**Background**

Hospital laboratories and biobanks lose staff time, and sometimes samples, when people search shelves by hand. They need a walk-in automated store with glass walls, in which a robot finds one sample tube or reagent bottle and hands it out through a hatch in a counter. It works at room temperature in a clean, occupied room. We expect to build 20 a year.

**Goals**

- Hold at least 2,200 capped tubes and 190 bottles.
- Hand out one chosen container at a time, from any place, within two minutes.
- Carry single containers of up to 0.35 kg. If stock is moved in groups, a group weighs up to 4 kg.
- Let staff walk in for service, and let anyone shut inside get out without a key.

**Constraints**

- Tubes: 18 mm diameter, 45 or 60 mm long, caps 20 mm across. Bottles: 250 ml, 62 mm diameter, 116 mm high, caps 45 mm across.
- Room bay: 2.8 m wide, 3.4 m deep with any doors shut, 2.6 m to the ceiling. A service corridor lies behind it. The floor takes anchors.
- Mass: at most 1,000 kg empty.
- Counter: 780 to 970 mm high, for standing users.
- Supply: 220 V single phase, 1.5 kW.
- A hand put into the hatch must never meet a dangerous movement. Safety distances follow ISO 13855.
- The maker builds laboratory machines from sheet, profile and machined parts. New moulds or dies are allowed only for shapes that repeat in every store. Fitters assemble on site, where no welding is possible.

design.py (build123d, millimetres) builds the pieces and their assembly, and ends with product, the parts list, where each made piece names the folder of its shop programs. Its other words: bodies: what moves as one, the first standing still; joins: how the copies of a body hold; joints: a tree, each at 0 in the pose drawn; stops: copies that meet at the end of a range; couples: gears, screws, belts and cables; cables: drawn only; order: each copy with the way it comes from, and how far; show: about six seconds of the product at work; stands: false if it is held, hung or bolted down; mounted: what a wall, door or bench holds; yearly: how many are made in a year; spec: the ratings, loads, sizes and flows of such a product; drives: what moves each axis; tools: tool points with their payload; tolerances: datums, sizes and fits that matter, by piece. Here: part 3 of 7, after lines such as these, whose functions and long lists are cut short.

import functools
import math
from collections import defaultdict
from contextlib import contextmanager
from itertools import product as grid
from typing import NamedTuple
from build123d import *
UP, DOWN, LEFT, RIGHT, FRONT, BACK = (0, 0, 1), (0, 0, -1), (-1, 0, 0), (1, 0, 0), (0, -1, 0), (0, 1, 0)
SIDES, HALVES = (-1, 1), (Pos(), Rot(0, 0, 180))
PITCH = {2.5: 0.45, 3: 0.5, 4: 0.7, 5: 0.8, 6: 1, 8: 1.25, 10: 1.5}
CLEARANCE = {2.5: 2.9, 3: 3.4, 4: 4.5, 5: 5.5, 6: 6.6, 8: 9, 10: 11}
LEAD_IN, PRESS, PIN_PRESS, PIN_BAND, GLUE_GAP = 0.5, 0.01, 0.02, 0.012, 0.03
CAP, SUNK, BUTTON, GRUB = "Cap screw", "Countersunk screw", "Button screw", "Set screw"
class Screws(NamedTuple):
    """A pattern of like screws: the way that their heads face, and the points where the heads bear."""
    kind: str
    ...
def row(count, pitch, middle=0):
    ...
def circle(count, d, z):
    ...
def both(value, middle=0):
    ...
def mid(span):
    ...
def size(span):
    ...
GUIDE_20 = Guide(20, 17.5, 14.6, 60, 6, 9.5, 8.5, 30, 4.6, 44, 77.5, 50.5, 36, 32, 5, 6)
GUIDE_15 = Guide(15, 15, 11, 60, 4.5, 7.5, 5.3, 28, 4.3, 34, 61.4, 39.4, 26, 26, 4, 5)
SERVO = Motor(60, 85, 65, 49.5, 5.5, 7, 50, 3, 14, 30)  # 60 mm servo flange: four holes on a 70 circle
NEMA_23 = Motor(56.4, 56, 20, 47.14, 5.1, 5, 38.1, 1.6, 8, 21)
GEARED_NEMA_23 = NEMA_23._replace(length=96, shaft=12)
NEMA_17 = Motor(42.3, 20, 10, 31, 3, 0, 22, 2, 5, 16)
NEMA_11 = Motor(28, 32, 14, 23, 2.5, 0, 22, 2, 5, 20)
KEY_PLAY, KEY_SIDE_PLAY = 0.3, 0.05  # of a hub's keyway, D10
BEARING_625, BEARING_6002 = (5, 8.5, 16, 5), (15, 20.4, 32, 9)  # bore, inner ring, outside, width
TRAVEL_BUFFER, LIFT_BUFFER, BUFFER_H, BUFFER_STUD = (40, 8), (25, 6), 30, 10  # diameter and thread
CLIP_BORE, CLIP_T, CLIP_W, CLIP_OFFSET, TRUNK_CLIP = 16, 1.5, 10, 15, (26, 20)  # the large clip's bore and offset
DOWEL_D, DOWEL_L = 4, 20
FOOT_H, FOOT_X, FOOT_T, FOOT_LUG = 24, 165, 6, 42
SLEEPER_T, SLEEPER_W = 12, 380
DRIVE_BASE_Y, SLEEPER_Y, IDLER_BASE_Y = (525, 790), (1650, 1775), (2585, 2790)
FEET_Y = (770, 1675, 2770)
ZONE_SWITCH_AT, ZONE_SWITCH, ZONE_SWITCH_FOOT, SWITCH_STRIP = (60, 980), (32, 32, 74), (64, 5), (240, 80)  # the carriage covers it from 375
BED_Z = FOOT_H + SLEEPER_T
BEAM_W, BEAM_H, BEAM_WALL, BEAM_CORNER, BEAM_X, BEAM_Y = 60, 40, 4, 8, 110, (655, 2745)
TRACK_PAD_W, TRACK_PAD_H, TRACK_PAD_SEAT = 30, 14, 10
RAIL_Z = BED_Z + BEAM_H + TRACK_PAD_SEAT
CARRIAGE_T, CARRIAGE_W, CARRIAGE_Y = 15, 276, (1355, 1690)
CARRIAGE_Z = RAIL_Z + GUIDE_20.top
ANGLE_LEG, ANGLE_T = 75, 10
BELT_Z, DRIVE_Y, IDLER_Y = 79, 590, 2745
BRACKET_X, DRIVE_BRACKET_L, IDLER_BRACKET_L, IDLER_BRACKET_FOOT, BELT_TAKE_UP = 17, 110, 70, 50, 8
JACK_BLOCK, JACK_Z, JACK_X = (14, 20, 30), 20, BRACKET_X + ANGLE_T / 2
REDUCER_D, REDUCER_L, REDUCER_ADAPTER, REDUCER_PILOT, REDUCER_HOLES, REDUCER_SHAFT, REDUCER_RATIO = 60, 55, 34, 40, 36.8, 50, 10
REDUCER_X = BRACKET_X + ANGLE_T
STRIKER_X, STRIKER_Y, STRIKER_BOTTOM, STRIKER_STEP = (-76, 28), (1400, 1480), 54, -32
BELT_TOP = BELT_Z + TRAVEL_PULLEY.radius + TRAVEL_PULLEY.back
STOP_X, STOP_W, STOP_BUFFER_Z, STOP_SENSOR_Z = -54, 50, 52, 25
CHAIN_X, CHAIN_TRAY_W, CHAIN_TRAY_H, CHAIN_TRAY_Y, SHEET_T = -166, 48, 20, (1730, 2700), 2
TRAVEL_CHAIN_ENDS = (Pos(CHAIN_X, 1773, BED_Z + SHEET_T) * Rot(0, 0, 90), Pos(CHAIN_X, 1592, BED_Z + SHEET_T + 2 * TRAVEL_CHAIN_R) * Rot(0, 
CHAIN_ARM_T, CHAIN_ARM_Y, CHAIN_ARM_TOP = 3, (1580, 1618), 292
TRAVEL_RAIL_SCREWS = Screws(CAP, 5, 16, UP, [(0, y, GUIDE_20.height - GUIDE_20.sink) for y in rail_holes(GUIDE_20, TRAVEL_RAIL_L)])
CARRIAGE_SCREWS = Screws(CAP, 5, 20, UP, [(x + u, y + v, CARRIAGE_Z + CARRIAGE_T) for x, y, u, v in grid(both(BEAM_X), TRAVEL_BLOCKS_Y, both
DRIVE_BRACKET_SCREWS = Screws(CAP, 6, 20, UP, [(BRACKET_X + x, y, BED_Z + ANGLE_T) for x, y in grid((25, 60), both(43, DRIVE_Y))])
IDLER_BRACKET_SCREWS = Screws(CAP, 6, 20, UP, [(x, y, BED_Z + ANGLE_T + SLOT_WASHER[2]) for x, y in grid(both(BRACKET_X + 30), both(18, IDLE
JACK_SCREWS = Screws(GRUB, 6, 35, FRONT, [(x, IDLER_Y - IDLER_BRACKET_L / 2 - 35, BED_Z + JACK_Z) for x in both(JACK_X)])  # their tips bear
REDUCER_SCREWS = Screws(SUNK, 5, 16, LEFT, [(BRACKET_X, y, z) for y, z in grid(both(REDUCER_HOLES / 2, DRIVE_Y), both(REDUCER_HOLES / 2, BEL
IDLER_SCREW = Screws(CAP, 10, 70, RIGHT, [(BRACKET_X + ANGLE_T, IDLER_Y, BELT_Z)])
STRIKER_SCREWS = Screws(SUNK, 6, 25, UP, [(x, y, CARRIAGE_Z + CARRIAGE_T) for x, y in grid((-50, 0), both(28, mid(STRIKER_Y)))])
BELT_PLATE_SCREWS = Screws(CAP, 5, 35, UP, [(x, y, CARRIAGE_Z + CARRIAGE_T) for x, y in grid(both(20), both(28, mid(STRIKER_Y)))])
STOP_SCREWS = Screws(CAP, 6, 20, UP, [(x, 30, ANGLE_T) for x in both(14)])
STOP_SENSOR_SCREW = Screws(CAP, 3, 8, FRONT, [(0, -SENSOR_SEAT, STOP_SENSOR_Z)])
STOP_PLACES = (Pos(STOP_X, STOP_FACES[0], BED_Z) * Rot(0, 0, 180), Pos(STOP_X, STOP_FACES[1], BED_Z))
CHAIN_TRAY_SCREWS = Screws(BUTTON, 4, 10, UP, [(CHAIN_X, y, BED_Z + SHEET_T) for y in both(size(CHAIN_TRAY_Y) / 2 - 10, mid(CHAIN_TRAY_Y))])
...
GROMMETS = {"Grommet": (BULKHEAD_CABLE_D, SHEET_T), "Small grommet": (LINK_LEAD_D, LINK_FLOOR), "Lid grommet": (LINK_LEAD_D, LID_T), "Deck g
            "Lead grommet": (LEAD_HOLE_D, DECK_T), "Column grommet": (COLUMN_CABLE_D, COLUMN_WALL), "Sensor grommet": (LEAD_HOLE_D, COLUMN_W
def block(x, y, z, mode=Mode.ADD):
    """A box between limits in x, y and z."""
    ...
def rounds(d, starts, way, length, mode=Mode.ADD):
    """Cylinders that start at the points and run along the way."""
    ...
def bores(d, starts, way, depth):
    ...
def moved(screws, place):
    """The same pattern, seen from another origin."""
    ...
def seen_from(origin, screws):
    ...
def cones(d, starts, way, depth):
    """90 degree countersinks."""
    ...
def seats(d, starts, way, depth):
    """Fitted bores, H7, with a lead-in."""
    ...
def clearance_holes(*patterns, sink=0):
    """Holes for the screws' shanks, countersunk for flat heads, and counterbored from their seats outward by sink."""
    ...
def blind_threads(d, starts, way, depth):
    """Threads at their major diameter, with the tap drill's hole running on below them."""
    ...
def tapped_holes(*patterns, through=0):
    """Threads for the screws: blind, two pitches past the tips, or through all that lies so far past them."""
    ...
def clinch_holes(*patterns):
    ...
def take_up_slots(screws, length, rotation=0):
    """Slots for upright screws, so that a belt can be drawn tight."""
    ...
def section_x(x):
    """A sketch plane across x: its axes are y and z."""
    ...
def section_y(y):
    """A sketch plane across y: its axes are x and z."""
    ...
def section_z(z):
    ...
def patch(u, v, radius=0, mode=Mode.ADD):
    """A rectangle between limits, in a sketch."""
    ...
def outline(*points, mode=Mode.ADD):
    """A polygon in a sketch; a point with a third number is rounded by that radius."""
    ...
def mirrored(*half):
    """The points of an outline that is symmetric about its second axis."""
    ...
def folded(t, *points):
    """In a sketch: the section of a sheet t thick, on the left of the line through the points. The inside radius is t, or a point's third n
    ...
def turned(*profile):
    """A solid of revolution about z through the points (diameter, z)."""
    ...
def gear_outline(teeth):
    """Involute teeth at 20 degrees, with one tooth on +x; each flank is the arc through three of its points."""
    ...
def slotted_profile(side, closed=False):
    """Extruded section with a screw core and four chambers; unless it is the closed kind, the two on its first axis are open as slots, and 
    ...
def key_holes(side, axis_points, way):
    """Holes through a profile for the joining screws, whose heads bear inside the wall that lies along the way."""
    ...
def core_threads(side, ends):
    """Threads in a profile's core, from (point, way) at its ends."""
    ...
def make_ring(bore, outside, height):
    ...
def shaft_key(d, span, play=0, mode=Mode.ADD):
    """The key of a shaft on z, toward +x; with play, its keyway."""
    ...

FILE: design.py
def make_hinge_clamp():
    """The moving leaf. Its screws press a lined plate on the glass; they are drawn on the glass itself."""
    with BuildPart() as clamp:
        block((1, HINGE_CLAMP), both(12, -HINGE_OUT), both(HINGE_H / 2))
        block((1, 8), (-HINGE_OUT, 0), both(HINGE_H / 4 - 0.1))
        rounds(16, [(0, 0, 0.1 - HINGE_H / 4)], UP, HINGE_H / 2 - 0.2)
        block((-4, 0), (0, 15), both(HINGE_H / 4 - 0.1))  # the lug that meets the leaf at 90 degrees
        bores(8.1, [(0, 0, -HINGE_H / 2)], UP, HINGE_H)
        block((CLAMP_FLOOR, HINGE_CLAMP), both(GLASS_T / 2, -HINGE_OUT), both(HINGE_H / 2), Mode.SUBTRACT)
        bores(GLASS_SCREWS.d, GLASS_SCREWS.seats, FRONT, GLASS_SCREWS.length)
    return clamp.part


def make_door_lock():
    """On the inner face of the top rail, at y = 0; its nose under the rail is the magnet, and the door's stop."""
    with BuildPart() as lock:
        block(both(DOOR_LOCK[0] / 2), (-DOOR_LOCK[1], 0), (RAIL / 2 - DOOR_LOCK[2], RAIL / 2))
        block(both(DOOR_LOCK[0] / 2), (0, (RAIL - GLASS_T) / 2 - ARMATURE[1]), (RAIL / 2 - DOOR_LOCK[2], -RAIL / 2 - 2))
        bores(CLEARANCE[4], [(x, 0, 0) for x in both(7)], FRONT, DOOR_LOCK[1])
    return lock.part


def make_door_armature():
    """It lies on the door's inner face, at y = 0, flush with the top edge."""
    with BuildPart() as armature:
        block(both(ARMATURE[0] / 2), (-ARMATURE[1], 0), (-ARMATURE[2], 0))
    return armature.part


def make_door_knob(outer):
    """It stands on the glass at z = 0. The outer one has the stud, in a bush that spares the glass."""
    inside = [(0, -KNOB_STUD), (8, -KNOB_STUD), (8, 1 - GLASS_T), (KNOB_HOLE - 0.2, 1 - GLASS_T), (KNOB_HOLE - 0.2, 0)] if outer else [(0, 14), (8, 14), (8, 0)]
    with BuildPart() as knob:
        turned(*inside, (KNOB_D - 8, 0), (KNOB_D - 8, 16), (KNOB_D, 16), (KNOB_D, KNOB_D, 4), (0, KNOB_D))
    return knob.part


def pane_face(x, z):
    """In a sketch; its corners are dubbed, to clear the washers in the frame's joints."""
    outline(*[(mid(x) + u, v) for u, v in mirrored((size(x) / 2 - POST_LAP, z[0]), (size(x) / 2, z[0] + POST_LAP), (size(x) / 2, z[1] - POST_LAP), (size(x) / 2 - POST_LAP, z[1]))])


def make_pane(width, height=PANE_H):
    """Upright, along x, its lower edge on z = 0."""
    with BuildPart() as pane:
        with BuildSketch(section_y(0)):
            pane_face(both(width / 2), (0, height))
        extrude(amount=GLASS_T / 2, both=True)
    return pane.part


def make_door():
    with BuildPart() as door:
        block(both(DOOR_W / 2), both(GLASS_T / 2), (0, size(DOOR_Z)))
        bores(KNOB_HOLE, [(KNOB_AT[0], -GLASS_T / 2, KNOB_AT[1])], BACK, GLASS_T)
    return door.part


def make_front_pane():
    with BuildPart() as pane:
        with BuildSketch(section_y(SILL_Y - GLASS_T / 2)):
            pane_face((END_SPAN[0] - POST_LAP, END_SPAN[1] + POST_LAP), (FRONT_EDGE_Z[0] + GASKET_DEPTH - GLASS_LAP, CLEAR_Z[1] + GLASS_LAP))
            patch(both(HATCH_W / 2, HATCH[0]), (0, COUNTER_H + HATCH_H), GLASS_T, Mode.SUBTRACT)
        extrude(amount=GLASS_T, dir=BACK)
    return pane.part


def make_joint_strip():
    width, depth = JOINT_STRIP
    with BuildPart() as strip:
        block(both(width / 2), both(depth / 2), CLEAR_Z)
        for s in SIDES:
            block((s * GLASS_GAP / 2, s * width), both(GLASS_T / 2), CLEAR_Z, Mode.SUBTRACT)
    return strip.part


def make_gasket(length):
    """Glazing channel along x; its back lies on z = 0. Its 1.8 mm lips are drawn as the glass squeezes them, by a sixth."""
    with BuildPart() as gasket:
        block(both(length / 2), both(GLASS_SLOT / 2), (0, GASKET_DEPTH))
        block(both(length / 2), both(GLASS_T / 2), (GASKET_DEPTH - GLASS_LAP, GASKET_DEPTH), Mode.SUBTRACT)
    return gasket.part


def make_grip_nut():
    return make_ring(GRIP_SCREW_D + 0.1, GRIP_NUT_D - GLUE_GAP, 16)


def make_grommet(hole, wall):
    """Its flange lies on z = 0, with the wall below."""
    with BuildPart() as grommet:
        turned((hole - 4, 1.5), (hole + 5, 1.5), (hole + 5, 0), (hole, 0), (hole, -wall), (hole + 1.2, -wall), (hole - 1, -wall - 2), (hole - 4, -wall - 2))
    return grommet.part


def make_lid_grommet():
    """It grips two leads, side by side along y."""
    hole, wall = GROMMETS["Lid grommet"]
    with BuildPart() as grommet:
        add(make_grommet(hole, wall))
        rounds(hole - 3, [(0, 0, 1.5)], DOWN, wall + 3.5)
        bores(LOOP_LEAD_D, [(0, y, 1.5) for y in both(LOOP_PITCH / 2)], DOWN, wall + 3.5)
    return grommet.part


def make_ring_terminal():
    with BuildPart() as terminal:
        turned((4.3, 0), (8.6, 0), (8.6, 1), (4.3, 1))
        block((3.5, 14), both(2), (0, 1))
        block((9, 14), both(2), (0, 4))
    return terminal.part


def make_post_cap():
    with BuildPart() as cap:
        with BuildSketch():
            RectangleRounded(PROFILE, PROFILE, 1.5)
        extrude(amount=POST_CAP_H)
        rounds(6 - PITCH[6] + 0.09, [(0, 0, 0)], DOWN, 8)  # a ribbed plug
    return cap.part

def pockets(counts, pitch):
    return list(grid(row(counts[0], pitch[0]), row(counts[1], pitch[1])))


def make_tube(length):
    with BuildPart() as tube:
        turned((0, 0), (TUBE_D - 2 * HEEL, 0), (TUBE_D, HEEL), (TUBE_D, length - TUBE_CAP[1]), (TUBE_CAP[0], length - TUBE_CAP[1]), (TUBE_CAP[0], length), (0, length))
    return tube.part


def trayful(item, counts, pitch, empty=None):
    """What one tray holds, standing on its pockets' floors."""
    with BuildPart() as stock:
        with Locations(*[(*pocket, POCKET_FLOOR) for pocket in pockets(counts, pitch) if pocket != empty]):
            add(item)
    return stock.part


def make_tubes(length, empty=None):
    return trayful(make_tube(length), TUBE_POCKETS, TUBE_PITCH, empty)


def make_bottles():
    with BuildPart() as bottle:
        turned((0, 0), (BOTTLE_D - 2 * HEEL, 0), (BOTTLE_D, HEEL), (BOTTLE_D, BOTTLE_BODY, 14), (BOTTLE_NECK[0], BOTTLE_BODY + 13), (BOTTLE_NECK[0], BOTTLE_NECK[1]), (0, BOTTLE_NECK[1]))
    return trayful(bottle.part, BOTTLE_POCKETS, BOTTLE_PITCH)


def make_bottle_caps():
    top = BOTTLE_NECK[1] + 4
    with BuildPart() as cap:
        turned((0, BOTTLE_NECK[1]), (BOTTLE_NECK[0], BOTTLE_NECK[1]), (BOTTLE_NECK[0], top - BOTTLE_CAP[1]), (BOTTLE_CAP[0], top - BOTTLE_CAP[1]), (BOTTLE_CAP[0], top), (0, top))
    return trayful(cap.part, BOTTLE_POCKETS, BOTTLE_PITCH)


# ================================================================ track
def make_bed_plate(span):
    with BuildPart() as plate:
        with BuildSketch(section_z(FOOT_H)):
            patch(both(SLEEPER_W / 2), span, 10)
        extrude(amount=SLEEPER_T)
        bores(10, [(x, y, FOOT_H) for x, y in grid(both(FOOT_X), FEET_Y)], UP, SLEEPER_T)  # M10 for the levelling feet
        tapped_holes(DRIVE_BRACKET_SCREWS, IDLER_BRACKET_SCREWS, CHAIN_TRAY_SCREWS, TRACK_EARTH_SCREW, *[moved(STOP_SCREWS, place) for place in STOP_PLACES], through=SLEEPER_T)
    return plate.part


def make_drive_base():
    return make_bed_plate(DRIVE_BASE_Y)


def make_sleeper():
    return make_bed_plate(SLEEPER_Y)


def make_idler_base():
    return make_bed_plate(IDLER_BASE_Y)


def make_switch_strip():
    """It is welded under both beams, and carries the zone switch."""
    with BuildPart() as strip:
        with BuildSketch(section_z(FOOT_H)):
            patch(both(SWITCH_STRIP[0] / 2), both(SWITCH_STRIP[1] / 2, ZONE_SWITCH_AT[1]), 10)
        extrude(amount=SLEEPER_T)
        tapped_holes(ZONE_SWITCH_SCREWS, through=SLEEPER_T)
    return strip.part


def make_track_beam():
    """Its underside lies on z = 0. The rail's screw holes are tapped through it from the pad."""
    with BuildPart() as beam:
        with BuildSketch(section_y(0)):
            patch(both(BEAM_W / 2), (0, BEAM_H), BEAM_CORNER)
            patch(both(BEAM_W / 2 - BEAM_WALL), (BEAM_WALL, BEAM_H - BEAM_WALL), BEAM_CORNER - BEAM_WALL, Mode.SUBTRACT)
        extrude(amount=size(BEAM_Y) / 2, both=True)
        tapped_holes(moved(TRAVEL_RAIL_SCREWS, Pos(0, 0, RAIL_Z - BED_Z)), through=TRACK_PAD_SEAT)
    return beam.part


def make_rail_pad():
    """A flat bar that is welded on a beam. The rail's seat, on z = 0, and the shoulder that lines the rail up are milled after welding, on both pads in one set-up."""
    with BuildPart() as pad:
        block(both(TRACK_PAD_W / 2), both(size(BEAM_Y) / 2), (-TRACK_PAD_SEAT, TRACK_PAD_H - TRACK_PAD_SEAT))
        block((-TRACK_PAD_W / 2, GUIDE_20.width / 2), both(size(BEAM_Y) / 2), (0, TRACK_PAD_H), Mode.SUBTRACT)
        tapped_holes(TRAVEL_RAIL_SCREWS, through=TRACK_PAD_SEAT)
    return pad.part


def make_jack_block():
    with BuildPart() as jack:
        Box(*JACK_BLOCK, align=(Align.CENTER, Align.CENTER, Align.MIN))
        bores(JACK_SCREWS.d, [(0, -JACK_BLOCK[1] / 2, JACK_Z)], BACK, JACK_BLOCK[1])
    return jack.part


def angle_section(u, v, foot=ANGLE_LEG):
    """In a sketch: a stock angle with its heel at (u, v)."""
    patch((u, u + foot), (v, v + ANGLE_T))
    patch((u, u + ANGLE_T), (v, v + ANGLE_LEG))


def make_drive_bracket():
    with BuildPart() as bracket:
        with BuildSketch(section_y(DRIVE_Y)):
            angle_section(BRACKET_X, BED_Z)
        extrude(amount=DRIVE_BRACKET_L / 2, both=True)
        seats(REDUCER_PILOT, [(REDUCER_X, DRIVE_Y, BELT_Z)], LEFT, ANGLE_T)
        clearance_holes(REDUCER_SCREWS, DRIVE_BRACKET_SCREWS)
    return bracket.part


def make_idler_bracket():
    """The right one; the left one is the same piece."""
    with BuildPart() as bracket:
        with BuildSketch(section_y(IDLER_Y)):
            angle_section(BRACKET_X, BED_Z, IDLER_BRACKET_FOOT)
        extrude(amount=IDLER_BRACKET_L / 2, both=True)
        take_up_slots(IDLER_BRACKET_SCREWS, BELT_TAKE_UP, 90)
        clearance_holes(IDLER_SCREW)
    return bracket.part


def make_stop_bracket():
    with BuildPart() as bracket:
        with BuildSketch(section_x(0)):
            angle_section(0, 0)
        extrude(amount=STOP_W / 2, both=True)
        bores(TRAVEL_BUFFER[1], [(0, 0, STOP_BUFFER_Z)], BACK, ANGLE_T)  # tapped for the buffer
        tapped_holes(STOP_SENSOR_SCREW, through=ANGLE_T)
        clearance_holes(STOP_SCREWS)
    return bracket.part


def make_chain_tray():
    left, right = both(CHAIN_TRAY_W / 2, CHAIN_X)
    with BuildPart() as tray:
        with BuildSketch(section_y(CHAIN_TRAY_Y[0])):
            folded(SHEET_T, (left, BED_Z + CHAIN_TRAY_H), (left, BED_Z), (right, BED_Z), (right, BED_Z + CHAIN_TRAY_H))
        extrude(amount=size(CHAIN_TRAY_Y), dir=BACK)
        clearance_holes(CHAIN_TRAY_SCREWS, TRAVEL_CHAIN_SCREWS[0])
    return tray.part


def make_carriage_plate():
    with BuildPart() as plate:
        with BuildSketch(section_z(CARRIAGE_Z)):
            patch(both(CARRIAGE_W / 2), CARRIAGE_Y, 10)
        extrude(amount=CARRIAGE_T)
        clearance_holes(CARRIAGE_SCREWS, STRIKER_SCREWS, BELT_PLATE_SCREWS, moved(GUSSET_FOOT_SCREWS, Pos(COLUMN)))
    return plate.part


def make_chain_arm():
    """A channel on the left gusset. Its lower flange carries the moving end of the travel's cable chain, its upper one the clip for the cables that come out of it."""
    x, z = -COLUMN_W / 2 - GUSSET_T, TRAVEL_CHAIN_ENDS[1].position.Z - CHAIN_ARM_T
    with BuildPart() as arm:
        with BuildSketch(section_y(CHAIN_ARM_Y[0])):
            folded(CHAIN_ARM_T, (CHAIN_X - CHAIN_TRAY_W / 2, z), (x, z), (x, CHAIN_ARM_TOP), (TRUNK_CLIP_SCREW.seats[0][0] - CLIP_W, CHAIN_ARM_TOP))
        extrude(amount=size(CHAIN_ARM_Y), dir=BACK)
        clearance_holes(moved(CHAIN_ARM_SCREWS, Pos(COLUMN)), TRAVEL_CHAIN_SCREWS[1])
        clinch_holes(TRUNK_CLIP_SCREW)
    return arm.part


def make_striker():
    """Under the carriage: its thick end meets the buffers, and the belt's ends are clamped to its thin end."""
    with BuildPart() as striker:
        block(STRIKER_X, STRIKER_Y, (STRIKER_BOTTOM, CARRIAGE_Z))
        block((STRIKER_STEP, STRIKER_X[1]), STRIKER_Y, (STRIKER_BOTTOM, BELT_TOP), Mode.SUBTRACT)
        clearance_holes(BELT_PLATE_SCREWS)
        bores(6, [seat for seat in STRIKER_SCREWS.seats if seat[0] > STRIKER_STEP], DOWN, 2 * CARRIAGE_T)
        blind_threads(6, [seat for seat in STRIKER_SCREWS.seats if seat[0] < STRIKER_STEP], DOWN, STRIKER_SCREWS.length + 2)
    return striker.part


# ================================================================ lift column
def column_section():
    """Open to the front, with two pads for the rails."""
    outside, inside, back = COLUMN_W / 2, COLUMN_W / 2 - COLUMN_WALL, COLUMN_Y[1] - COLUMN_WALL
    pad, face = both(RAIL_PAD_W / 2, LIFT_RAIL_X), RAIL_PAD_Y - RAIL_SHOULDER
    with BuildSketch() as section:
        patch(both(outside), COLUMN_Y, 3)
        outline(*mirrored((COLUMN_MOUTH / 2, COLUMN_Y[0]), (COLUMN_MOUTH / 2, INNER_Y[0]), (inside, INNER_Y[0]), (inside, back), (pad[1], back), (pad[1], face), (pad[0], face), (pad[0], back)), mode=Mode.SUBTRACT)
    return section.sketch


def make_column():
    """The pads are milled in one set-up, which leaves a shoulder along the inner side of each rail."""
    face = (RAIL_PAD_Y - RAIL_SHOULDER, RAIL_PAD_Y)
    with BuildPart() as column:
        extrude(column_section(), amount=COLUMN_H)
        for s, end in zip(SIDES, (0, COLUMN_H)):
            block((s * (LIFT_RAIL_X - GUIDE_15.width / 2), s * COLUMN_MOUTH / 2), face, (0, COLUMN_H), Mode.SUBTRACT)
            block(both(COLUMN_MOUTH / 2), face, (LIFT_RAIL_Z + s * LIFT_RAIL_L / 2, end), Mode.SUBTRACT)
        tapped_holes(LIFT_RAIL_SCREWS, through=COLUMN_WALL)
        tapped_holes(*GUSSET_SCREWS.values(), TROUGH_SCREWS, COLUMN_EARTH_SCREW, *COLUMN_CLIP_SCREWS, *COLUMN_PLUG_SCREWS, through=2)
        clearance_holes(*INNER_SCREWS.values())
        for dowels in INNER_DOWELS.values():
            seats(DOWEL_D - PIN_PRESS, dowels, FRONT, DOWEL_L)
        bores(COLUMN_CABLE_D, [(0, COLUMN_Y[1], COLUMN_CABLE_Z)], FRONT, COLUMN_WALL)
        bores(LEAD_HOLE_D, [FOOT_LEAD_AT], FRONT, COLUMN_WALL)
    return column.part


def inner_plate(span):
    """A plate across the column: screwed to the rail pads from behind, it carries the cover in front.
    Two dowels keep its bore in line with the screw; their holes are reamed through plate and column together at assembly."""
    with BuildSketch(section_z(span[0])) as plan:
        patch(both(INNER_W / 2), INNER_Y, 3)
    extrude(plan.sketch, amount=size(span))
    tapped_holes(INNER_SCREWS[span], COVER_SCREWS[span])
    if span in INNER_DOWELS:
        seats(DOWEL_D - PIN_PRESS, [(x, RAIL_PAD_Y, z) for x, _, z in INNER_DOWELS[span]], FRONT, DOWEL_L / 2 + 3)


def make_motor_plate():
    with BuildPart() as plate:
        inner_plate(MOTOR_PLATE_Z)
        seats(SERVO.pilot, [(0, 0, MOTOR_PLATE_Z[1])], DOWN, size(MOTOR_PLATE_Z))
        tapped_holes(LIFT_SERVO_SCREWS, through=size(MOTOR_PLATE_Z))
    return plate.part


def make_thrust_plate():
    with BuildPart() as plate:
        inner_plate(THRUST_Z)
        seats(BEARING_6002[2], [(0, 0, THRUST_Z[1])], DOWN, THRUST_Z[1] - THRUST_SEAT)
        bores(BEARING_SHOULDER, [(0, 0, THRUST_FACE)], UP, size(THRUST_Z))
        tapped_holes(BEARING_CAP_SCREWS, LIFT_SENSOR_SCREWS[1])
        blind_threads(LIFT_BUFFER[1], [(x, y, THRUST_FACE) for x, y in LIFT_BUFFERS], UP, BUFFER_STUD + 2)
    return plate.part


def make_bearing_cap():
    with BuildPart() as cap:
        with BuildSketch(section_z(THRUST_TOP)):
            RectangleRounded(BEARING_CAP_SIDE, BEARING_CAP_SIDE, 6)
            Circle(BEARING_SHOULDER / 2, mode=Mode.SUBTRACT)
        extrude(amount=BEARING_CAP_T)
        clearance_holes(BEARING_CAP_SCREWS)
    return cap.part


def make_foot_plate():
    """The lower bearing floats in its bore, which takes up the screw's tolerance in length and its growth as it warms."""
    with BuildPart() as plate:
        inner_plate(FOOT_PLATE_Z)
        rounds(FOOT_BOSS_D, [(0, 0, FOOT_FACE)], UP, FOOT_BOSS_TOP - FOOT_FACE)
        seats(BEARING_6002[2], [(0, 0, FOOT_BOSS_TOP)], DOWN, FOOT_BOSS_TOP - FOOT_BEARING_Z + BEARING_6002[3] + FOOT_FLOAT)
        bores(BEARING_SHOULDER, [(0, 0, FOOT_BOSS_TOP)], DOWN, FOOT_BOSS_TOP - FOOT_BEARING_Z + FOOT_JOURNAL_L + 2 * FOOT_FLOAT)
        bores(LIFT_BUFFER[1], [(x, y, FOOT_FACE) for x, y in LIFT_BUFFERS], DOWN, size(FOOT_PLATE_Z))
        tapped_holes(LIFT_SENSOR_SCREWS[0])
    return plate.part


def make_column_cap():
    with BuildPart() as cap:
        inner_plate(PLUG_Z)
        with BuildSketch(section_z(COLUMN_H)):
            patch(both(COLUMN_W / 2), COLUMN_Y, 3)
        extrude(amount=COLUMN_CAP_T)
    return cap.part


def make_column_cover():
    with BuildPart() as cover:
        block(both(COLUMN_COVER_W / 2), (INNER_Y[0] - COLUMN_COVER_T, INNER_Y[0]), (1, COLUMN_H - 1))
        clearance_holes(*COVER_SCREWS.values())
    return cover.part


def make_saddle():
    """It rides on the four blocks inside the column; two lugs reach out past the cover."""
    lug, web = both(LUG_W / 2, LUG_X), SADDLE_Y[0] + SADDLE_WEB
    with BuildPart() as saddle:
        block(both(SADDLE_W / 2), SADDLE_Y, SADDLE_Z)
        block(both(SADDLE_CHANNEL / 2), (web, SADDLE_Y[1]), SADDLE_Z, Mode.SUBTRACT)
        for s in SIDES:
            block((s * lug[0], s * lug[1]), (LUG_FRONT, SADDLE_Y[0]), SADDLE_Z)
        clearance_holes(SADDLE_SCREWS, sink=size(SADDLE_Y))
        tapped_holes(NUT_BRACKET_SCREWS, seen_from(COLUMN, moved(BACK_PLATE_SCREWS, Pos(DECK))))
    return saddle.part


def make_nut_bracket():
    tongue = SADDLE_CHANNEL / 2
    with BuildPart() as bracket:
        with BuildSketch(section_z(NUT_BRACKET_Z[0])):
            outline(*mirrored((INNER_W / 2, SADDLE_Y[0], 3), (INNER_W / 2, SADDLE_Y[1], 3), (tongue, SADDLE_Y[1], 6), (tongue, 26, 6)))
        extrude(amount=size(NUT_BRACKET_Z))
        seats(BALL_NUT_D, [(0, 0, NUT_BRACKET_Z[1])], DOWN, size(NUT_BRACKET_Z))
        tapped_holes(BALL_NUT_SCREWS, through=size(NUT_BRACKET_Z))
        clearance_holes(NUT_BRACKET_SCREWS, sink=size(NUT_BRACKET_Z))
    return bracket.part


def make_gusset():
    """The right one; the left one is the same piece."""
    with BuildPart() as gusset:
        with BuildSketch(section_x(COLUMN_W / 2)):
            outline((COLUMN_Y[0], 0), (GUSSET_HEEL, 0), (GUSSET_HEEL, GUSSET_TOE), (COLUMN_Y[1], GUSSET_H, 5), (COLUMN_Y[0], GUSSET_H, 5))
        extrude(amount=GUSSET_T)
        clearance_holes(GUSSET_SCREWS[1])
        tapped_holes(GUSSET_FOOT_SCREWS)
        tapped_holes(moved(CHAIN_ARM_SCREWS, Pos(COLUMN_W + GUSSET_T, 0, 0)), through=GUSSET_T)
    return gusset.part


def make_trough():
    """The lift's cable chain rises along its back and loops forward to the platform."""
    right, left = -COLUMN_W / 2, -COLUMN_W / 2 - TROUGH_W
    with BuildPart() as trough:
        with BuildSketch(section_z(TROUGH_Z[0])):
            folded(TROUGH_T, (right, TROUGH_Y[0]), (right, TROUGH_Y[1]), (left, TROUGH_Y[1]), (left, TROUGH_Y[1] - TROUGH_LEG))
        extrude(amount=size(TROUGH_Z))
        clearance_holes(TROUGH_SCREWS, LIFT_CHAIN_SCREWS)
    return trough.part


# ================================================================ platform
def on_deck(screws):
    """A pattern of the fork, from the platform's origin."""
    return moved(screws, Pos(0, FORK_Y, FORK_BED_T))


def make_back_plate():
    with BuildPart() as plate:
        with BuildSketch(section_y(DECK_L)):
            patch(both(BOX_W / 2), BACK_PLATE_Z, 5)
            for s in SIDES:
                patch([s * x for x in BACK_WINDOW_X], WINDOW_Z, WINDOW_CORNER, Mode.SUBTRACT)
        extrude(amount=BACK_PLATE_T, dir=BACK)
        clearance_holes(BACK_PLATE_SCREWS, sink=BACK_PLATE_T)
        clearance_holes(CHEEK_SCREWS, PLATFORM_CHAIN_SCREWS)
        tapped_holes(POST_SCREWS, moved(BOARD_SCREWS, ON_BACK_PLATE), through=BACK_PLATE_T)
    return plate.part


def make_cheek():
    """The right one; the left one is the same piece."""
    with BuildPart() as cheek:
        with BuildSketch(section_x(CHEEK_X)):
            patch((CHEEK_FRONT, DECK_L), (BACK_PLATE_Z[0], -DECK_T))
            patch(CHEEK_WINDOW_Y, WINDOW_Z, WINDOW_CORNER, Mode.SUBTRACT)
        extrude(amount=CHEEK_T / 2, both=True)
        tapped_holes(CHEEK_SCREWS, DECK_SCREWS, FRONT_COVER_SCREWS)
    return cheek.part


def make_deck():
    with BuildPart() as deck:
        with BuildSketch(section_z(-DECK_T)):
            patch(both(DECK_W / 2), (0, DECK_L), 4)
            patch(both(GEAR_WINDOW[0] / 2), [FORK_Y + y for y in DECK_WINDOW_Y], 2, Mode.SUBTRACT)
            with Locations(DECK_CABLE_HOLE):
                Circle(DECK_CABLE_D / 2, mode=Mode.SUBTRACT)
            with Locations(*DECK_LEAD_HOLES, POST_LEAD_AT):
                Circle(LEAD_HOLE_D / 2, mode=Mode.SUBTRACT)
        extrude(amount=DECK_T)
        seats(NEMA_17.pilot, [(*LEAD_AT, -DECK_T)], UP, DECK_T)
        seats(DOWEL_D - PIN_PRESS, [(x, FORK_Y + y, 0) for x, y in FORK_DOWELS], DOWN, DECK_T)
        clearance_holes(DECK_SCREWS, FRONT_BEAM_SCREWS, STROKE_MOTOR_SCREWS, CAMERA_FOOT_SCREWS, TRAY_SENSOR_SCREWS)
        tapped_holes(on_deck(FORK_BED_SCREWS), HOOD_SCREWS, *[moved(BOARD_SCREWS, Pos(bay)) for bay in BOARD_BAYS], through=DECK_T)
    return deck.part


def make_front_beam():
    with BuildPart() as beam:
        block(both(CHEEK_X - CHEEK_T / 2 - 1), (CHEEK_FRONT, CHEEK_FRONT + FRONT_BEAM_T), (-DECK_T - FRONT_BEAM_H, -DECK_T))
        tapped_holes(FRONT_BEAM_SCREWS)
        tapped_holes(FRONT_COVER_SCREWS, through=FRONT_BEAM_T)
    return beam.part


def make_front_cover():
    with BuildPart() as cover:
        with BuildSketch(section_y(CHEEK_FRONT)):
            patch(both(BOX_W / 2), FRONT_COVER_Z, 2)
            with Locations(READER_AT):
                Circle(READER_WINDOW / 2, mode=Mode.SUBTRACT)
        extrude(amount=SHEET_T, dir=FRONT)
        clearance_holes(FRONT_COVER_SCREWS, READER_SCREWS)
    return cover.part


def make_hood():
    """Over the axis boards: a top with two footed sides and a front; it is open to the back, for air and leads."""
    (left, right), bend = HOOD_X, 2 * HOOD_T
    with BuildPart() as hood:
        with BuildSketch(section_y(HOOD_Y[0] + bend + 1)):
            folded(HOOD_T, (right + HOOD_FOOT, HOOD_T), (right, HOOD_T), (right, HOOD_H), (left, HOOD_H), (left, HOOD_T), (left - HOOD_FOOT, HOOD_T))
        extrude(amount=size(HOOD_Y) - bend - 1, dir=BACK)
        with BuildSketch(section_x(left + bend + 1)):
            folded(HOOD_T, (mid(HOOD_Y), HOOD_H), (HOOD_Y[0], HOOD_H), (HOOD_Y[0], 1))
        extrude(amount=size(HOOD_X) - 2 * (bend + 1))
        block((left - HOOD_FOOT, left + HOOD_T), (HOOD_FOOT_END, HOOD_Y[1]), (0, 2 * bend), Mode.SUBTRACT)  # room for the camera's foot
        clearance_holes(HOOD_SCREWS, RECEIVER_SCREWS)
    return hood.part


def make_receiving_rack():
    length, width, height = RECEIVER
    with BuildPart() as rack:
        with BuildSketch(section_z(HOOD_H)):
            patch(both(length / 2, RECEIVER_AT[0]), both(width / 2, RECEIVER_AT[1]), 3)
        extrude(amount=height)
        block(both(RECEIVER_ARCH[0] / 2, RECEIVER_AT[0]), both(width, RECEIVER_AT[1]), (HOOD_H, HOOD_H + RECEIVER_ARCH[1]), Mode.SUBTRACT)
        mouths = [(x, RECEIVER_AT[1], HOOD_H + height) for x in row(3, RECEIVER_PITCH, RECEIVER_AT[0])]
        bores(TUBE_D + POCKET_PLAY, mouths, DOWN, height - RECEIVER_FLOOR)
        cones(TUBE_D + POCKET_PLAY + 2 * POCKET_ENTRY, mouths, DOWN, POCKET_ENTRY)
        tapped_holes(RECEIVER_SCREWS)
    return rack.part

def make_camera_foot():
    with BuildPart() as foot:
        block(*[both(CAMERA_FOOT / 2, v) for v in CAMERA_POST_AT], (0, CAMERA_FOOT_H))
        seats(CAMERA_POST_D, [(*CAMERA_POST_AT, CAMERA_FOOT_H)], DOWN, CAMERA_SOCKET)
        bores(CAMERA_POST_SCREWS.d, [(*CAMERA_POST_AT, z) for *_, z in CAMERA_POST_SCREWS.seats], LEFT, CAMERA_FOOT)
        tapped_holes(CAMERA_FOOT_SCREWS)
    return foot.part


def make_camera_post():
    with BuildPart() as post:
        rounds(CAMERA_POST_D, [(*CAMERA_POST_AT, CAMERA_POST_H)], DOWN, CAMERA_POST_H - CAMERA_FOOT_H + CAMERA_SOCKET)
        tapped_holes(CAMERA_BRACKET_SCREW)
    return post.part


def make_camera_bracket():
    with BuildPart() as bracket:
        with BuildSketch(section_z(CAMERA_POST_H)):
            patch(both(CAMERA_SIDE / 2, CAMERA_POST_AT[0]), (CAMERA_Y - CAMERA_SIDE / 2 - 3, CAMERA_POST_AT[1] + CAMERA_POST_D / 2 + 2), 4)
        extrude(amount=CAMERA_BRACKET_T)
        clearance_holes(CAMERA_BRACKET_SCREW, CAMERA_SCREWS)
    return bracket.part


def make_axis_board():
    with BuildPart() as board:
        with BuildSketch():
            RectangleRounded(*BOARD, BOARD_CORNER)
            with GridLocations(*BOARD_HOLES, 2, 2):
                Circle(3.2 / 2, mode=Mode.SUBTRACT)
        extrude(amount=BOARD_T)
    return board.part


# ================================================================ telescopic fork
def guide_bar(span, rollers_z):
    """A steel bar beside the lower stage, on its +y side, tapped across for the rollers and the side screws."""
    block(both(FORK_L / 2), GUIDE_Y, span)
    for thread, along in ((ROLLER_STUD[0], ROLLERS_X), (SIDE_SCREW[0], SIDE_SCREWS_X)):
        bores(thread, [(x, GUIDE_Y[0], rollers_z) for x in along], BACK, size(GUIDE_Y))


def make_fork_guide():
    with BuildPart() as guide:
        guide_bar(FORK_GUIDE_Z, BED_ROLLERS_Z)
        clearance_holes(FORK_GUIDE_SCREWS)
    return guide.part


def make_stage_guide():
    with BuildPart() as guide:
        guide_bar(STAGE_GUIDE_Z, STAGE_ROLLERS_Z)
        tapped_holes(STAGE_GUIDE_SCREWS, through=size(STAGE_GUIDE_Z))
    return guide.part


def make_blade_gib():
    """A strip beside the middle stage, on its +y side, with a tongue in its groove."""
    face, tongue = MIDDLE_W / 2 + SLIDE_PLAY, both(TONGUE_H / 2, MIDDLE_GROOVE)
    with BuildPart() as gib:
        block(both(FORK_L / 2), (face, BLADE_W / 2), (tongue[0], BLADE_Z[0]))
        block(both(FORK_L / 2), (face - GROOVE_DEPTH, face), tongue)
        tapped_holes(GIB_SCREWS, through=GROOVE_H)
    return gib.part


def anchor_points(sheave, level, z):
    """Of the two cords of a stage: the anchors under it (level = -1), or those over it (1)."""
    return [(-s * ANCHOR_X, s * sheave.lane(level), z) for s in SIDES]


def make_fork_bed():
    """Both faces are milled. Two dowels keep it square to the aisle; their holes are reamed through bed and deck together at assembly."""
    lead = DECK_LEAD_HOLES[0]
    with BuildPart() as bed:
        with BuildSketch():
            RectangleRounded(FORK_L, MIDDLE_W, 3)
            SlotOverall(*GEAR_WINDOW, mode=Mode.SUBTRACT)
            with Locations((lead[0], lead[1] - FORK_Y)):  # over the grommet of the sensor's lead
                Circle(LEAD_HOLE_D / 2 + 3, mode=Mode.SUBTRACT)
        extrude(amount=-FORK_BED_T)
        seats(ANCHOR_D, anchor_points(LOWER_SHEAVE, -1, 0), DOWN, FORK_BED_T)
        seats(DOWEL_D - PIN_PRESS, [(x, y, 0) for x, y in FORK_DOWELS], DOWN, FORK_BED_T)
        clearance_holes(FORK_BED_SCREWS, GEAR_PLATE_SCREWS, sink=FORK_BED_T)
        tapped_holes(FORK_SENSOR_SCREW, *[moved(FORK_GUIDE_SCREWS, half) for half in HALVES])
    return bed.part


def cord_ways(span, sheave, below, above):
    """Each cord runs from an anchor in the piece below along a slot underneath, round a sheave, and back along a slot on top to an anchor in the piece above.
    A slot is wide as far as its anchor runs: below and above give its sides, from the cord, and how far it goes on past the anchor's stroke."""
    room = ANCHOR_TIP + STAGE_GAP
    for s in SIDES:
        for level, depth, (sides, nose) in zip(SIDES, ((span[0], sheave.z + room), (sheave.z - room, span[1])), (below, above)):
            lane = sheave.lane(level)
            with BuildSketch(section_z(depth[0])) as slot:
                patch((-s * FORK_L, s * (STAGE_STROKE - ANCHOR_X + nose)), [s * (lane + y) for y in sides], SLOT_CORNER)
                SlotCenterPoint((0, s * lane), (s * SHEAVE_X, s * lane), CORD_SLOT)
            extrude(slot.sketch, amount=size(depth), mode=Mode.SUBTRACT)
        bores(SHEAVE_POCKET, [(s * SHEAVE_X, s * sheave.y, sheave.z + SHEAVE_RACE_Z[0])], UP, size(span))
    tapped_holes(SHEAVE_SCREWS[sheave], through=2)


STAGE_ANCHOR_WAY = (both(ANCHOR_SLOT / 2), math.sqrt(ANCHOR_D ** 2 - CORD_SLOT ** 2) / 2 + BUFFER_GIVE)
BLADE_ANCHOR_WAY = ((-2 * MIDDLE_SHEAVE.lane(1) - CORD_SLOT / 2, BLADE_ANCHOR_FOOT[1] + STAGE_GAP), BLADE_ANCHOR_NOSE + BUFFER_GIVE)  # it takes in the other cord's slot


def make_lower_stage():
    """A steel channel. The bed's rollers run in the lower groove of each side, the middle stage's in the upper."""
    (run, flare), web = GROOVE_FLARE, LOWER_W / 2 - LOWER_FLANGE_W
    (ramp, drop), floor = GROOVE_RAMP, LOWER_W / 2 - GROOVE_DEPTH
    with BuildPart() as lower:
        block(both(FORK_L / 2), both(LOWER_W / 2), (LOWER_Z[0], LOWER_FLANGE_TOP))
        block(both(FORK_L / 2), both(web), (LOWER_Z[1], LOWER_FLANGE_TOP), Mode.SUBTRACT)
        with BuildPart(mode=Mode.SUBTRACT):
            for s, z in grid(SIDES, (BED_ROLLERS_Z, STAGE_ROLLERS_Z)):
                low, high = both((ROLLER_D + ROLLER_PLAY) / 2, z)
                with BuildSketch(section_y(s * LOWER_W / 2)):
                    outline(*mirrored((FORK_L / 2 - run, low), (FORK_L / 2, low - flare), (FORK_L / 2, high + flare), (FORK_L / 2 - run, high)))
                extrude(amount=GROOVE_DEPTH + drop, both=True)
            with BuildSketch():  # the grooves' floors
                outline(*mirrored((FORK_L / 2 - ramp, -floor), (FORK_L / 2, drop - floor), (FORK_L / 2, floor - drop), (FORK_L / 2 - ramp, floor)))
            extrude(amount=LOWER_FLANGE_TOP, mode=Mode.SUBTRACT)
        cord_ways(LOWER_Z, LOWER_SHEAVE, (both(BUFFER_SLOT / 2), ANCHOR_D / 2 + FORK_BUFFER[1]), STAGE_ANCHOR_WAY)
        block(both(FORK_L / 2), both(RACK_GROOVE / 2), RACK_Z, Mode.SUBTRACT)
        seats(ANCHOR_D, anchor_points(MIDDLE_SHEAVE, -1, LOWER_Z[1]), DOWN, size(LOWER_Z))
        bores(MAGNET[0] + 0.1, [(0, FORK_SENSOR_AT[1], LOWER_Z[0])], UP, MAGNET[1])
        clearance_holes(RACK_SCREWS)
    return lower.part


def make_middle_stage():
    """Its edges are rebated over the lower stage's flanges; the guide bars under them back the lower lips of the blade's grooves."""
    rebate = LOWER_W / 2 - LOWER_FLANGE_W - STAGE_GAP
    with BuildPart() as middle:
        block(both(FORK_L / 2), both(MIDDLE_W / 2), MIDDLE_Z)
        for s in SIDES:
            block(both(FORK_L / 2), (s * rebate, s * MIDDLE_W / 2), STAGE_GUIDE_Z, Mode.SUBTRACT)
            block(both(FORK_L / 2), both(GROOVE_DEPTH, s * MIDDLE_W / 2), both(GROOVE_H / 2, MIDDLE_GROOVE), Mode.SUBTRACT)
        cord_ways(MIDDLE_Z, MIDDLE_SHEAVE, STAGE_ANCHOR_WAY, BLADE_ANCHOR_WAY)
        seats(ANCHOR_D, anchor_points(LOWER_SHEAVE, 1, MIDDLE_Z[0]), UP, size(MIDDLE_Z))
        clearance_holes(*[moved(STAGE_GUIDE_SCREWS, half) for half in HALVES])
    return middle.part


def make_blade():
    with BuildPart() as blade:
        with BuildSketch(section_z(BLADE_Z[0])):
            patch(both(FORK_L / 2), both(BLADE_W / 2), 3)
        extrude(amount=size(BLADE_Z))
        clearance_holes(*[moved(screws, half) for screws, half in grid((GIB_SCREWS, BLADE_ANCHOR_SCREWS), HALVES)])
        seats(TRAY_PIN_SHANK, [(x, y, BLADE_Z[1]) for x, y in TRAY_PINS], DOWN, size(BLADE_Z))
    return blade.part


def make_anchor(length):
    """Its cross hole lies on x, its pressed end below. A cord's stud passes through it, and the nut that draws the cord taut bears on the flat."""
    d, foot = ANCHOR_D + PIN_PRESS, ANCHOR_TIP - length
    with BuildPart() as anchor:
        turned((0, foot), (d - 2 * LEAD_IN, foot), (d, foot + LEAD_IN), (d, ANCHOR_TIP - LEAD_IN), (d - 2 * LEAD_IN, ANCHOR_TIP), (0, ANCHOR_TIP))
        block((-d, -ANCHOR_FLAT), both(d), (-ANCHOR_TIP - 1, ANCHOR_TIP), Mode.SUBTRACT)
        bores(CORD_HOLE, [(-d, 0, 0)], RIGHT, 2 * d)
    return anchor.part


def make_bed_anchor():
    return make_anchor(BED_ANCHOR_L)


def make_stage_anchor():
    return make_anchor(STAGE_ANCHOR_L)


def make_blade_anchor():
    """A foot that is screwed under the blade's left end, with a lug for the cord's stud."""
    x, y, z = anchor_points(MIDDLE_SHEAVE, 1, MIDDLE_SHEAVE.z)[1]
    (inner, outer), lug = BLADE_ANCHOR_FOOT, ANCHOR_D / 2
    with BuildPart() as anchor:
        with BuildSketch(Plane((x, y, z - ANCHOR_TIP))):
            outline((-ANCHOR_FLAT, -lug), (lug, -lug), (lug, inner, 2.5), (BLADE_ANCHOR_NOSE, inner), (BLADE_ANCHOR_NOSE, outer, 2), (-ANCHOR_FLAT, outer))
        extrude(amount=BLADE_Z[0] - z + ANCHOR_TIP)
        bores(CORD_HOLE, [(x - ANCHOR_FLAT, y, z)], RIGHT, ANCHOR_D + 1)
        tapped_holes(BLADE_ANCHOR_SCREWS, through=2)
    return anchor.part


def make_tray_pin():
    """It stands on the blade at z = 0. Its cone finds a socket in the tray, and the land under the cone holds the tray in a hard stop."""
    (foot, tip, height), shank, end = TRAY_PIN, TRAY_PIN_SHANK + PIN_PRESS, -size(BLADE_Z)
    with BuildPart() as pin:
        turned((0, end), (shank - 2 * LEAD_IN, end), (shank, end + LEAD_IN), (shank, 0), (foot, 0), (foot, height - (foot - tip) / 2), (tip, height), (0, height))
    return pin.part


def make_fork_rack():
    """Its teeth point down, with a gap on x = 0."""
    pitch, slope = math.pi * MODULE, math.tan(math.radians(20))
    tip, root = (pitch / 4 + BACKLASH / 2 + MODULE * slope, RACK_Z[0]), (pitch / 4 + BACKLASH / 2 - 1.25 * MODULE * slope, RACK_Z[0] + 2.25 * MODULE)
    with BuildPart() as rack:
        with BuildSketch(section_y(0)):
            flanks = [(x + u, z) for x in row(round(RACK_L / pitch) + 1, pitch) for u, z in mirrored(tip, root)[::-1]]
            outline((-RACK_L / 2, RACK_Z[1]), (-RACK_L / 2, root[1]), *flanks[2:-2], (RACK_L / 2, root[1]), (RACK_L / 2, RACK_Z[1]))
        extrude(amount=RACK_W / 2, both=True)
        tapped_holes(RACK_SCREWS)
    return rack.part


def make_idler_gear():
    with BuildPart() as gear:
        extrude(gear_outline(WHEEL_TEETH), amount=RACK_W / 2, both=True)
        Cylinder(WHEEL_HUB / 2, SHOULDER_L - 0.2)
        Hole(WHEEL_BORE / 2)
    return gear.part


def make_pinion():
    """The hub lies toward +z, its keyway and set screw along +x."""
    with BuildPart() as pinion:
        extrude(gear_outline(PINION_TEETH), amount=RACK_W / 2, both=True)
        rounds(PINION_HUB, [(0, 0, RACK_W / 2)], UP, PINION_HUB_L)
        Hole(GEARED_NEMA_23.shaft / 2)
        shaft_key(GEARED_NEMA_23.shaft, both(PINION_HUB), KEY_PLAY, Mode.SUBTRACT)
        bores(3, [(0, 0, (RACK_W + PINION_HUB_L) / 2)], RIGHT, PINION_HUB)
    return pinion.part


def make_gear_plate():
    with BuildPart() as plate:
        with BuildSketch(section_y(GEAR_PLATE_Y[0])):
            outline(*mirrored((GEAR_PLATE_W / 2, GEAR_PLATE_Z[1]), (GEAR_PLATE_W / 2, WHEEL_Z - 10, 6), (NEMA_23.side / 2 + 4, GEAR_PLATE_Z[0], 6)))
        extrude(amount=size(GEAR_PLATE_Y), dir=BACK)
        seats(NEMA_23.pilot, [(0, GEAR_PLATE_Y[1], PINION_Z)], FRONT, size(GEAR_PLATE_Y))
        bores(6, [(x, GEAR_PLATE_Y[0], WHEEL_Z) for x in both(WHEEL_X)], BACK, size(GEAR_PLATE_Y))  # M6 for the shoulder screws
        tapped_holes(FORK_MOTOR_SCREWS, through=size(GEAR_PLATE_Y))
        tapped_holes(GEAR_PLATE_SCREWS)
    return plate.part


# ================================================================ picker
def at_post_fixings(screws, heights=POST_FIXINGS_Z):
    return screws._replace(seats=[(x, y, z) for (x, y, _), z in grid(screws.seats, heights)])


def post_section():
    with BuildSketch() as section:
        patch(both(POST_W / 2, POST_X), POST_Y, 2)
        patch(both(POST_W / 2 - POST_WALL, POST_X), POST_INSIDE, mode=Mode.SUBTRACT)
        patch(both(POST_MOUTH / 2, POST_X), (POST_Y[0], POST_INSIDE[0]), mode=Mode.SUBTRACT)
    return section.sketch


def make_picker_post():
    with BuildPart() as post:
        extrude(post_section(), amount=POST_H)
        clearance_holes(POST_SCREWS, at_post_fixings(POST_BLOCK_SCREWS))
        tapped_holes(STROKE_RAIL_SCREWS, STROKE_SENSOR_SCREW, *POST_CLIP_SCREWS, through=POST_BACK)
    return post.part


def make_post_cover():
    with BuildPart() as cover:
        block(both(POST_COVER_W / 2, POST_X), POST_COVER_Y, (0, POST_H))
        clearance_holes(at_post_fixings(POST_COVER_SCREW))
    return cover.part


def make_post_block():
    """About z = 0. The upper one is the slider's lower stop; the nut passes in its notch."""
    notch = LEAD_FLANGE[0] + 2
    with BuildPart() as filler:
        with BuildSketch():
            patch(both(POST_BLOCK_W / 2, POST_X), POST_BLOCK_Y, 3)
            SlotCenterPoint((LEAD_AT[0] - notch, LEAD_AT[1]), LEAD_AT, notch, mode=Mode.SUBTRACT)
            SlotCenterPoint((POST_LEAD_AT[0] + POST_LEAD_D, POST_LEAD_AT[1]), POST_LEAD_AT, POST_LEAD_D, mode=Mode.SUBTRACT)  # for the sensor's lead
        extrude(amount=POST_BLOCK_T / 2, both=True)
        chamfer(filler.edges().group_by(Axis.Z)[-1], LEAD_IN)
        tapped_holes(POST_BLOCK_SCREWS, POST_COVER_SCREW)
    return filler.part


def make_post_head():
    """It closes the post, carries the lead screw's bearing and is the slider's upper stop."""
    mouth = (*LEAD_AT, POST_PLUG_Z[0])
    with BuildPart() as head:
        with BuildSketch(section_z(POST_H)):
            patch(both(POST_W / 2, POST_X), POST_Y, 2)
        extrude(amount=POST_CAP_T)
        with BuildSketch(section_z(POST_PLUG_Z[0])):
            patch(both(POST_BLOCK_W / 2, POST_X), POST_BLOCK_Y, 3)
        extrude(amount=size(POST_PLUG_Z))
        chamfer(head.edges().group_by(Axis.Z)[0], LEAD_IN)
        seats(BEARING_625[2] - PRESS, [mouth], UP, BEARING_625[3])
        bores(BEARING_625[2] - 3, [mouth], UP, BEARING_625[3] + 3)
        tapped_holes(*[at_post_fixings(screws, [mid(POST_PLUG_Z)]) for screws in (POST_BLOCK_SCREWS, POST_COVER_SCREW)])
    return head.part


def make_slider():
    with BuildPart() as slider:
        block(SLIDER_X, SLIDER_Y, SLIDER_Z)
        for x in both(SLIDER_LUG_X, POST_X):
            block(both(SLIDER_LUG_W / 2, x), (SLIDER_PLATE_Y[1], SLIDER_Y[0]), SLIDER_Z)
        bores(LEAD_NUT[0], [(*LEAD_AT, SLIDER_Z[0])], UP, size(SLIDER_Z))
        cones(LEAD_NUT[0] + 2 * LEAD_IN, [(*LEAD_AT, SLIDER_Z[0])], UP, LEAD_IN)
        clearance_holes(SLIDER_SCREWS, sink=size(SLIDER_Y))
        tapped_holes(LEAD_NUT_SCREWS, SLIDER_PLATE_SCREWS, STROKE_FLAG)
    return slider.part


def make_slider_plate():
    with BuildPart() as plate:
        with BuildSketch(section_y(SLIDER_PLATE_Y[0])):
            patch(both(SLIDER_PLATE_W / 2, POST_X), SLIDER_PLATE_Z, 4)
        extrude(amount=size(SLIDER_PLATE_Y), dir=BACK)
        clearance_holes(SLIDER_PLATE_SCREWS, moved(HEEL_SCREWS, ON_SLIDER_PLATE))
    return plate.part


def at_joint(link):
    """The seat of the gear at a link's tip; z points down."""
    return Pos(link.length, 0, link.under - link.drop) * Rot(180, 0, 0)


def root_screws(link):
    """Up through a link's floor, into the output of the gear that turns it."""
    return Screws(CAP, 3, 10, DOWN, circle(6, GEAR_OUTPUT_HOLES, link.under))


def lid_screws(link):
    return Screws(BUTTON, 2.5, 8, UP, [(x, y, link.under + LINK_H + LID_T) for x, y in grid(link.lid_screws, both((LINK_W - LINK_WALL) / 2))])


def lid_clip_screws(link):
    """Their clips lie on the link's centre line."""
    return [Screws(BUTTON, 4, 8, UP, [(x, -LOOP_CLIP[1], link.under + LINK_H + LID_T + CLIP_T)]) for x in link.lid_clips]


def link_plan(link, z):
    """Round at both ends, but for the shoulder's square heel."""
    with BuildSketch(section_z(z)) as plan:
        SlotCenterPoint((link.length / 2, 0), (link.length, 0), LINK_W)
        if link == SHOULDER_LINK:
            patch((-LINK_W, 0), both(LINK_W), mode=Mode.SUBTRACT)
    return plan.sketch


def plug_way(link, width, reach, z):
    """From the motor's axis toward the link's root."""
    with BuildSketch(section_z(z)) as way:
        with Locations((link.length - reach / 2, 0)):
            SlotOverall(reach, width)
    return way.sketch


def tub(link):
    """The motor stands on its floor at the tip, and the gear hangs under it in the same bore. Where the motor is sunk in a boss, its plug lies in a trench."""
    inside, floor, seat = LINK_W - 2 * LINK_WALL, link.under + LINK_FLOOR, at_joint(link).position
    extrude(link_plan(link, link.under), amount=LINK_H)
    rounds(LINK_W, [seat], UP, link.drop + LINK_FLOOR)
    if link.drop:
        with BuildSketch(section_z(link.under)) as step:
            SlotCenterPoint((link.length - TRENCH_STEP / 2, 0), (link.length, 0), LINK_W)
        extrude(step.sketch, amount=-TRENCH_DEPTH)
        extrude(plug_way(link, *PLUG_TRENCH, floor), amount=-TRENCH_DEPTH, mode=Mode.SUBTRACT)
    bores(inside, [seat + (0, 0, LINK_FLOOR)], UP, link.drop + LINK_H)
    if link == SHOULDER_LINK:
        extrude(plug_way(link, *PLUG_NOTCH, floor + NEMA_17.length - 2), amount=LINK_H, mode=Mode.SUBTRACT)
    else:
        with BuildSketch(section_z(floor)) as pocket:
            SlotCenterPoint((link.length / 2, 0), (link.length, 0), inside)
        extrude(pocket.sketch, amount=LINK_H, mode=Mode.SUBTRACT)
        seats(GEAR_PILOT[0], [(0, 0, floor)], DOWN, LINK_FLOOR)
        bores(LINK_LEAD_D, [(x, 0, floor) for x in link.floor_holes], DOWN, LINK_FLOOR)
        clearance_holes(root_screws(link))
    seats(NEMA_17.pilot, [seat], UP, LINK_FLOOR)
    clearance_holes(*[moved(screws, at_joint(link)) for screws in (JOINT_MOTOR_SCREWS, GEAR_SCREWS)])
    tapped_holes(lid_screws(link))


def make_shoulder():
    with BuildPart() as shoulder:
        tub(SHOULDER_LINK)
        tapped_holes(HEEL_SCREWS)
        tapped_holes(SHOULDER_CLIP_SCREW, through=LINK_WALL)
    return shoulder.part


def make_upper_arm():
    with BuildPart() as arm:
        tub(UPPER_ARM)
    return arm.part


def make_forearm():
    with BuildPart() as arm:
        tub(FOREARM)
    return arm.part


def make_lid(link):
    """The gear at the root passes through it, and so do the encoder and its plug at the tip unless the motor stands in a boss."""
    rim = link.under + LINK_H
    with BuildPart() as lid:
        extrude(link_plan(link, rim), amount=LID_T)
        if link != SHOULDER_LINK:
            bores(GEAR_D + 2, [(0, 0, rim)], UP, LID_T)
            bores(LINK_LEAD_D, [(x, 0, rim) for x in link.lid_holes], UP, LID_T)
        if not link.drop:
            bores(ENCODER_HOLE, [(link.length, 0, rim)], UP, LID_T)
            extrude(plug_way(link, *(WRIST_NOTCH if link == FOREARM else PLUG_NOTCH), rim), amount=LID_T, mode=Mode.SUBTRACT)
        clearance_holes(lid_screws(link))
        clinch_holes(*lid_clip_screws(link))
    return lid.part


def make_shoulder_lid():
    return make_lid(SHOULDER_LINK)


def make_upper_arm_lid():
    return make_lid(UPPER_ARM)


def make_forearm_lid():
    return make_lid(FOREARM)


# ================================================================ gripper
def make_neck():
    with BuildPart() as neck:
        block(both(GRIPPER_W / 2), both(NECK_L / 2), NECK_Z)
        seats(GEAR_PILOT[0], [(0, 0, NECK_Z[1])], DOWN, size(NECK_Z))
        clearance_holes(NECK_SCREWS, sink=size(NECK_Z))
        tapped_holes(*NECK_SIDE_SCREWS.values())
    return neck.part


def make_gripper_side(s):
    """The right one for s = 1, the left one for -1."""
    end = GRIP_RAIL_L / 2 + END_PLATE_T
    with BuildPart() as side:
        with BuildSketch(section_x(s * GRIPPER_W / 2)):
            outline(*mirrored((end, GRIPPER_Z[0], 3), (end, GRIPPER_Z[1], 3), (NECK_L / 2, GRIPPER_Z[1], 2), (NECK_L / 2, NECK_Z[1] - 2, 3)))
        extrude(amount=s * CHEEK_PLATE_T)
        clearance_holes(NECK_SIDE_SCREWS[s], WEB_SIDE_SCREWS[s])
    return side.part


def make_gripper_left():
    return make_gripper_side(-1)


def make_gripper_right():
    return make_gripper_side(1)


def make_gripper_web():
    with BuildPart() as web:
        block(both(GRIPPER_W / 2), both(GRIP_RAIL_L / 2), WEB_Z)
        tapped_holes(GRIP_RAIL_SCREWS, through=size(WEB_Z))
        tapped_holes(*WEB_SIDE_SCREWS.values(), *END_PLATE_SCREWS.values())
    return web.part


def make_end_plate():
    """The front one carries the motor; in the rear one the motor's bore is the way for its lead."""
    face = -GRIP_RAIL_L / 2
    with BuildPart() as plate:
        block(both(GRIPPER_W / 2), (face - END_PLATE_T, face), GRIPPER_Z)
        seats(NEMA_11.pilot, [(0, face, GRIP_MOTOR_Z)], FRONT, END_PLATE_T)
        seats(BEARING_625[2] - PRESS, [(0, face, GRIP_SCREW_Z)], FRONT, BEARING_625[3])
        bores(BEARING_625[2] - 3, [(0, face, GRIP_SCREW_Z)], FRONT, END_PLATE_T)
        clearance_holes(END_PLATE_SCREWS[-1], GRIP_MOTOR_SCREWS)
    return plate.part


def make_finger():
    """Its inner face lies on y = 0."""
    with BuildPart() as finger:
        block(both(JAW_W / 2), (0, FINGER_T), (FINGERTIP_Z, JAW_TOP))
        with BuildSketch(section_z(FINGERTIP_Z)):
            outline((0, 0, VEE_ROOT), *mirrored((JAW_W / 2, -VEE_DEPTH), (JAW_W / 2, FINGER_T)))
        extrude(amount=PAD[2])
        block(both(JAW_W / 2), (0, JAW_L), (JAW_TOP - JAW_H, JAW_TOP))
        seats(GRIP_NUT_D, [(0, JAW_L, GRIP_SCREW_Z)], FRONT, JAW_L)
        clearance_holes(JAW_SCREWS)
    return finger.part


def make_finger_pad():
    with BuildPart() as pad:
        block(both(PAD[0] / 2), (-PAD[1], 0), (FINGERTIP_Z, FINGERTIP_Z + PAD[2]))
    return pad.part

# ================================================================ racks and trays
def make_rack_post():
    """Its cross rails lie toward +x."""
    with BuildPart() as post:
        with BuildSketch(section_z(BED_Z)):
            add(slotted_profile(PROFILE, closed=True))
        extrude(amount=RACK_H - BED_Z - POST_CAP_H)
        key_holes(PROFILE, RACK_JOINTS, RIGHT)
        bores(CLEARANCE[6], [(-PROFILE / 2, 0, z) for z in RACK_TIES_Z], RIGHT, PROFILE)
        core_threads(PROFILE, [((0, 0, BED_Z), UP)])
    return post.part
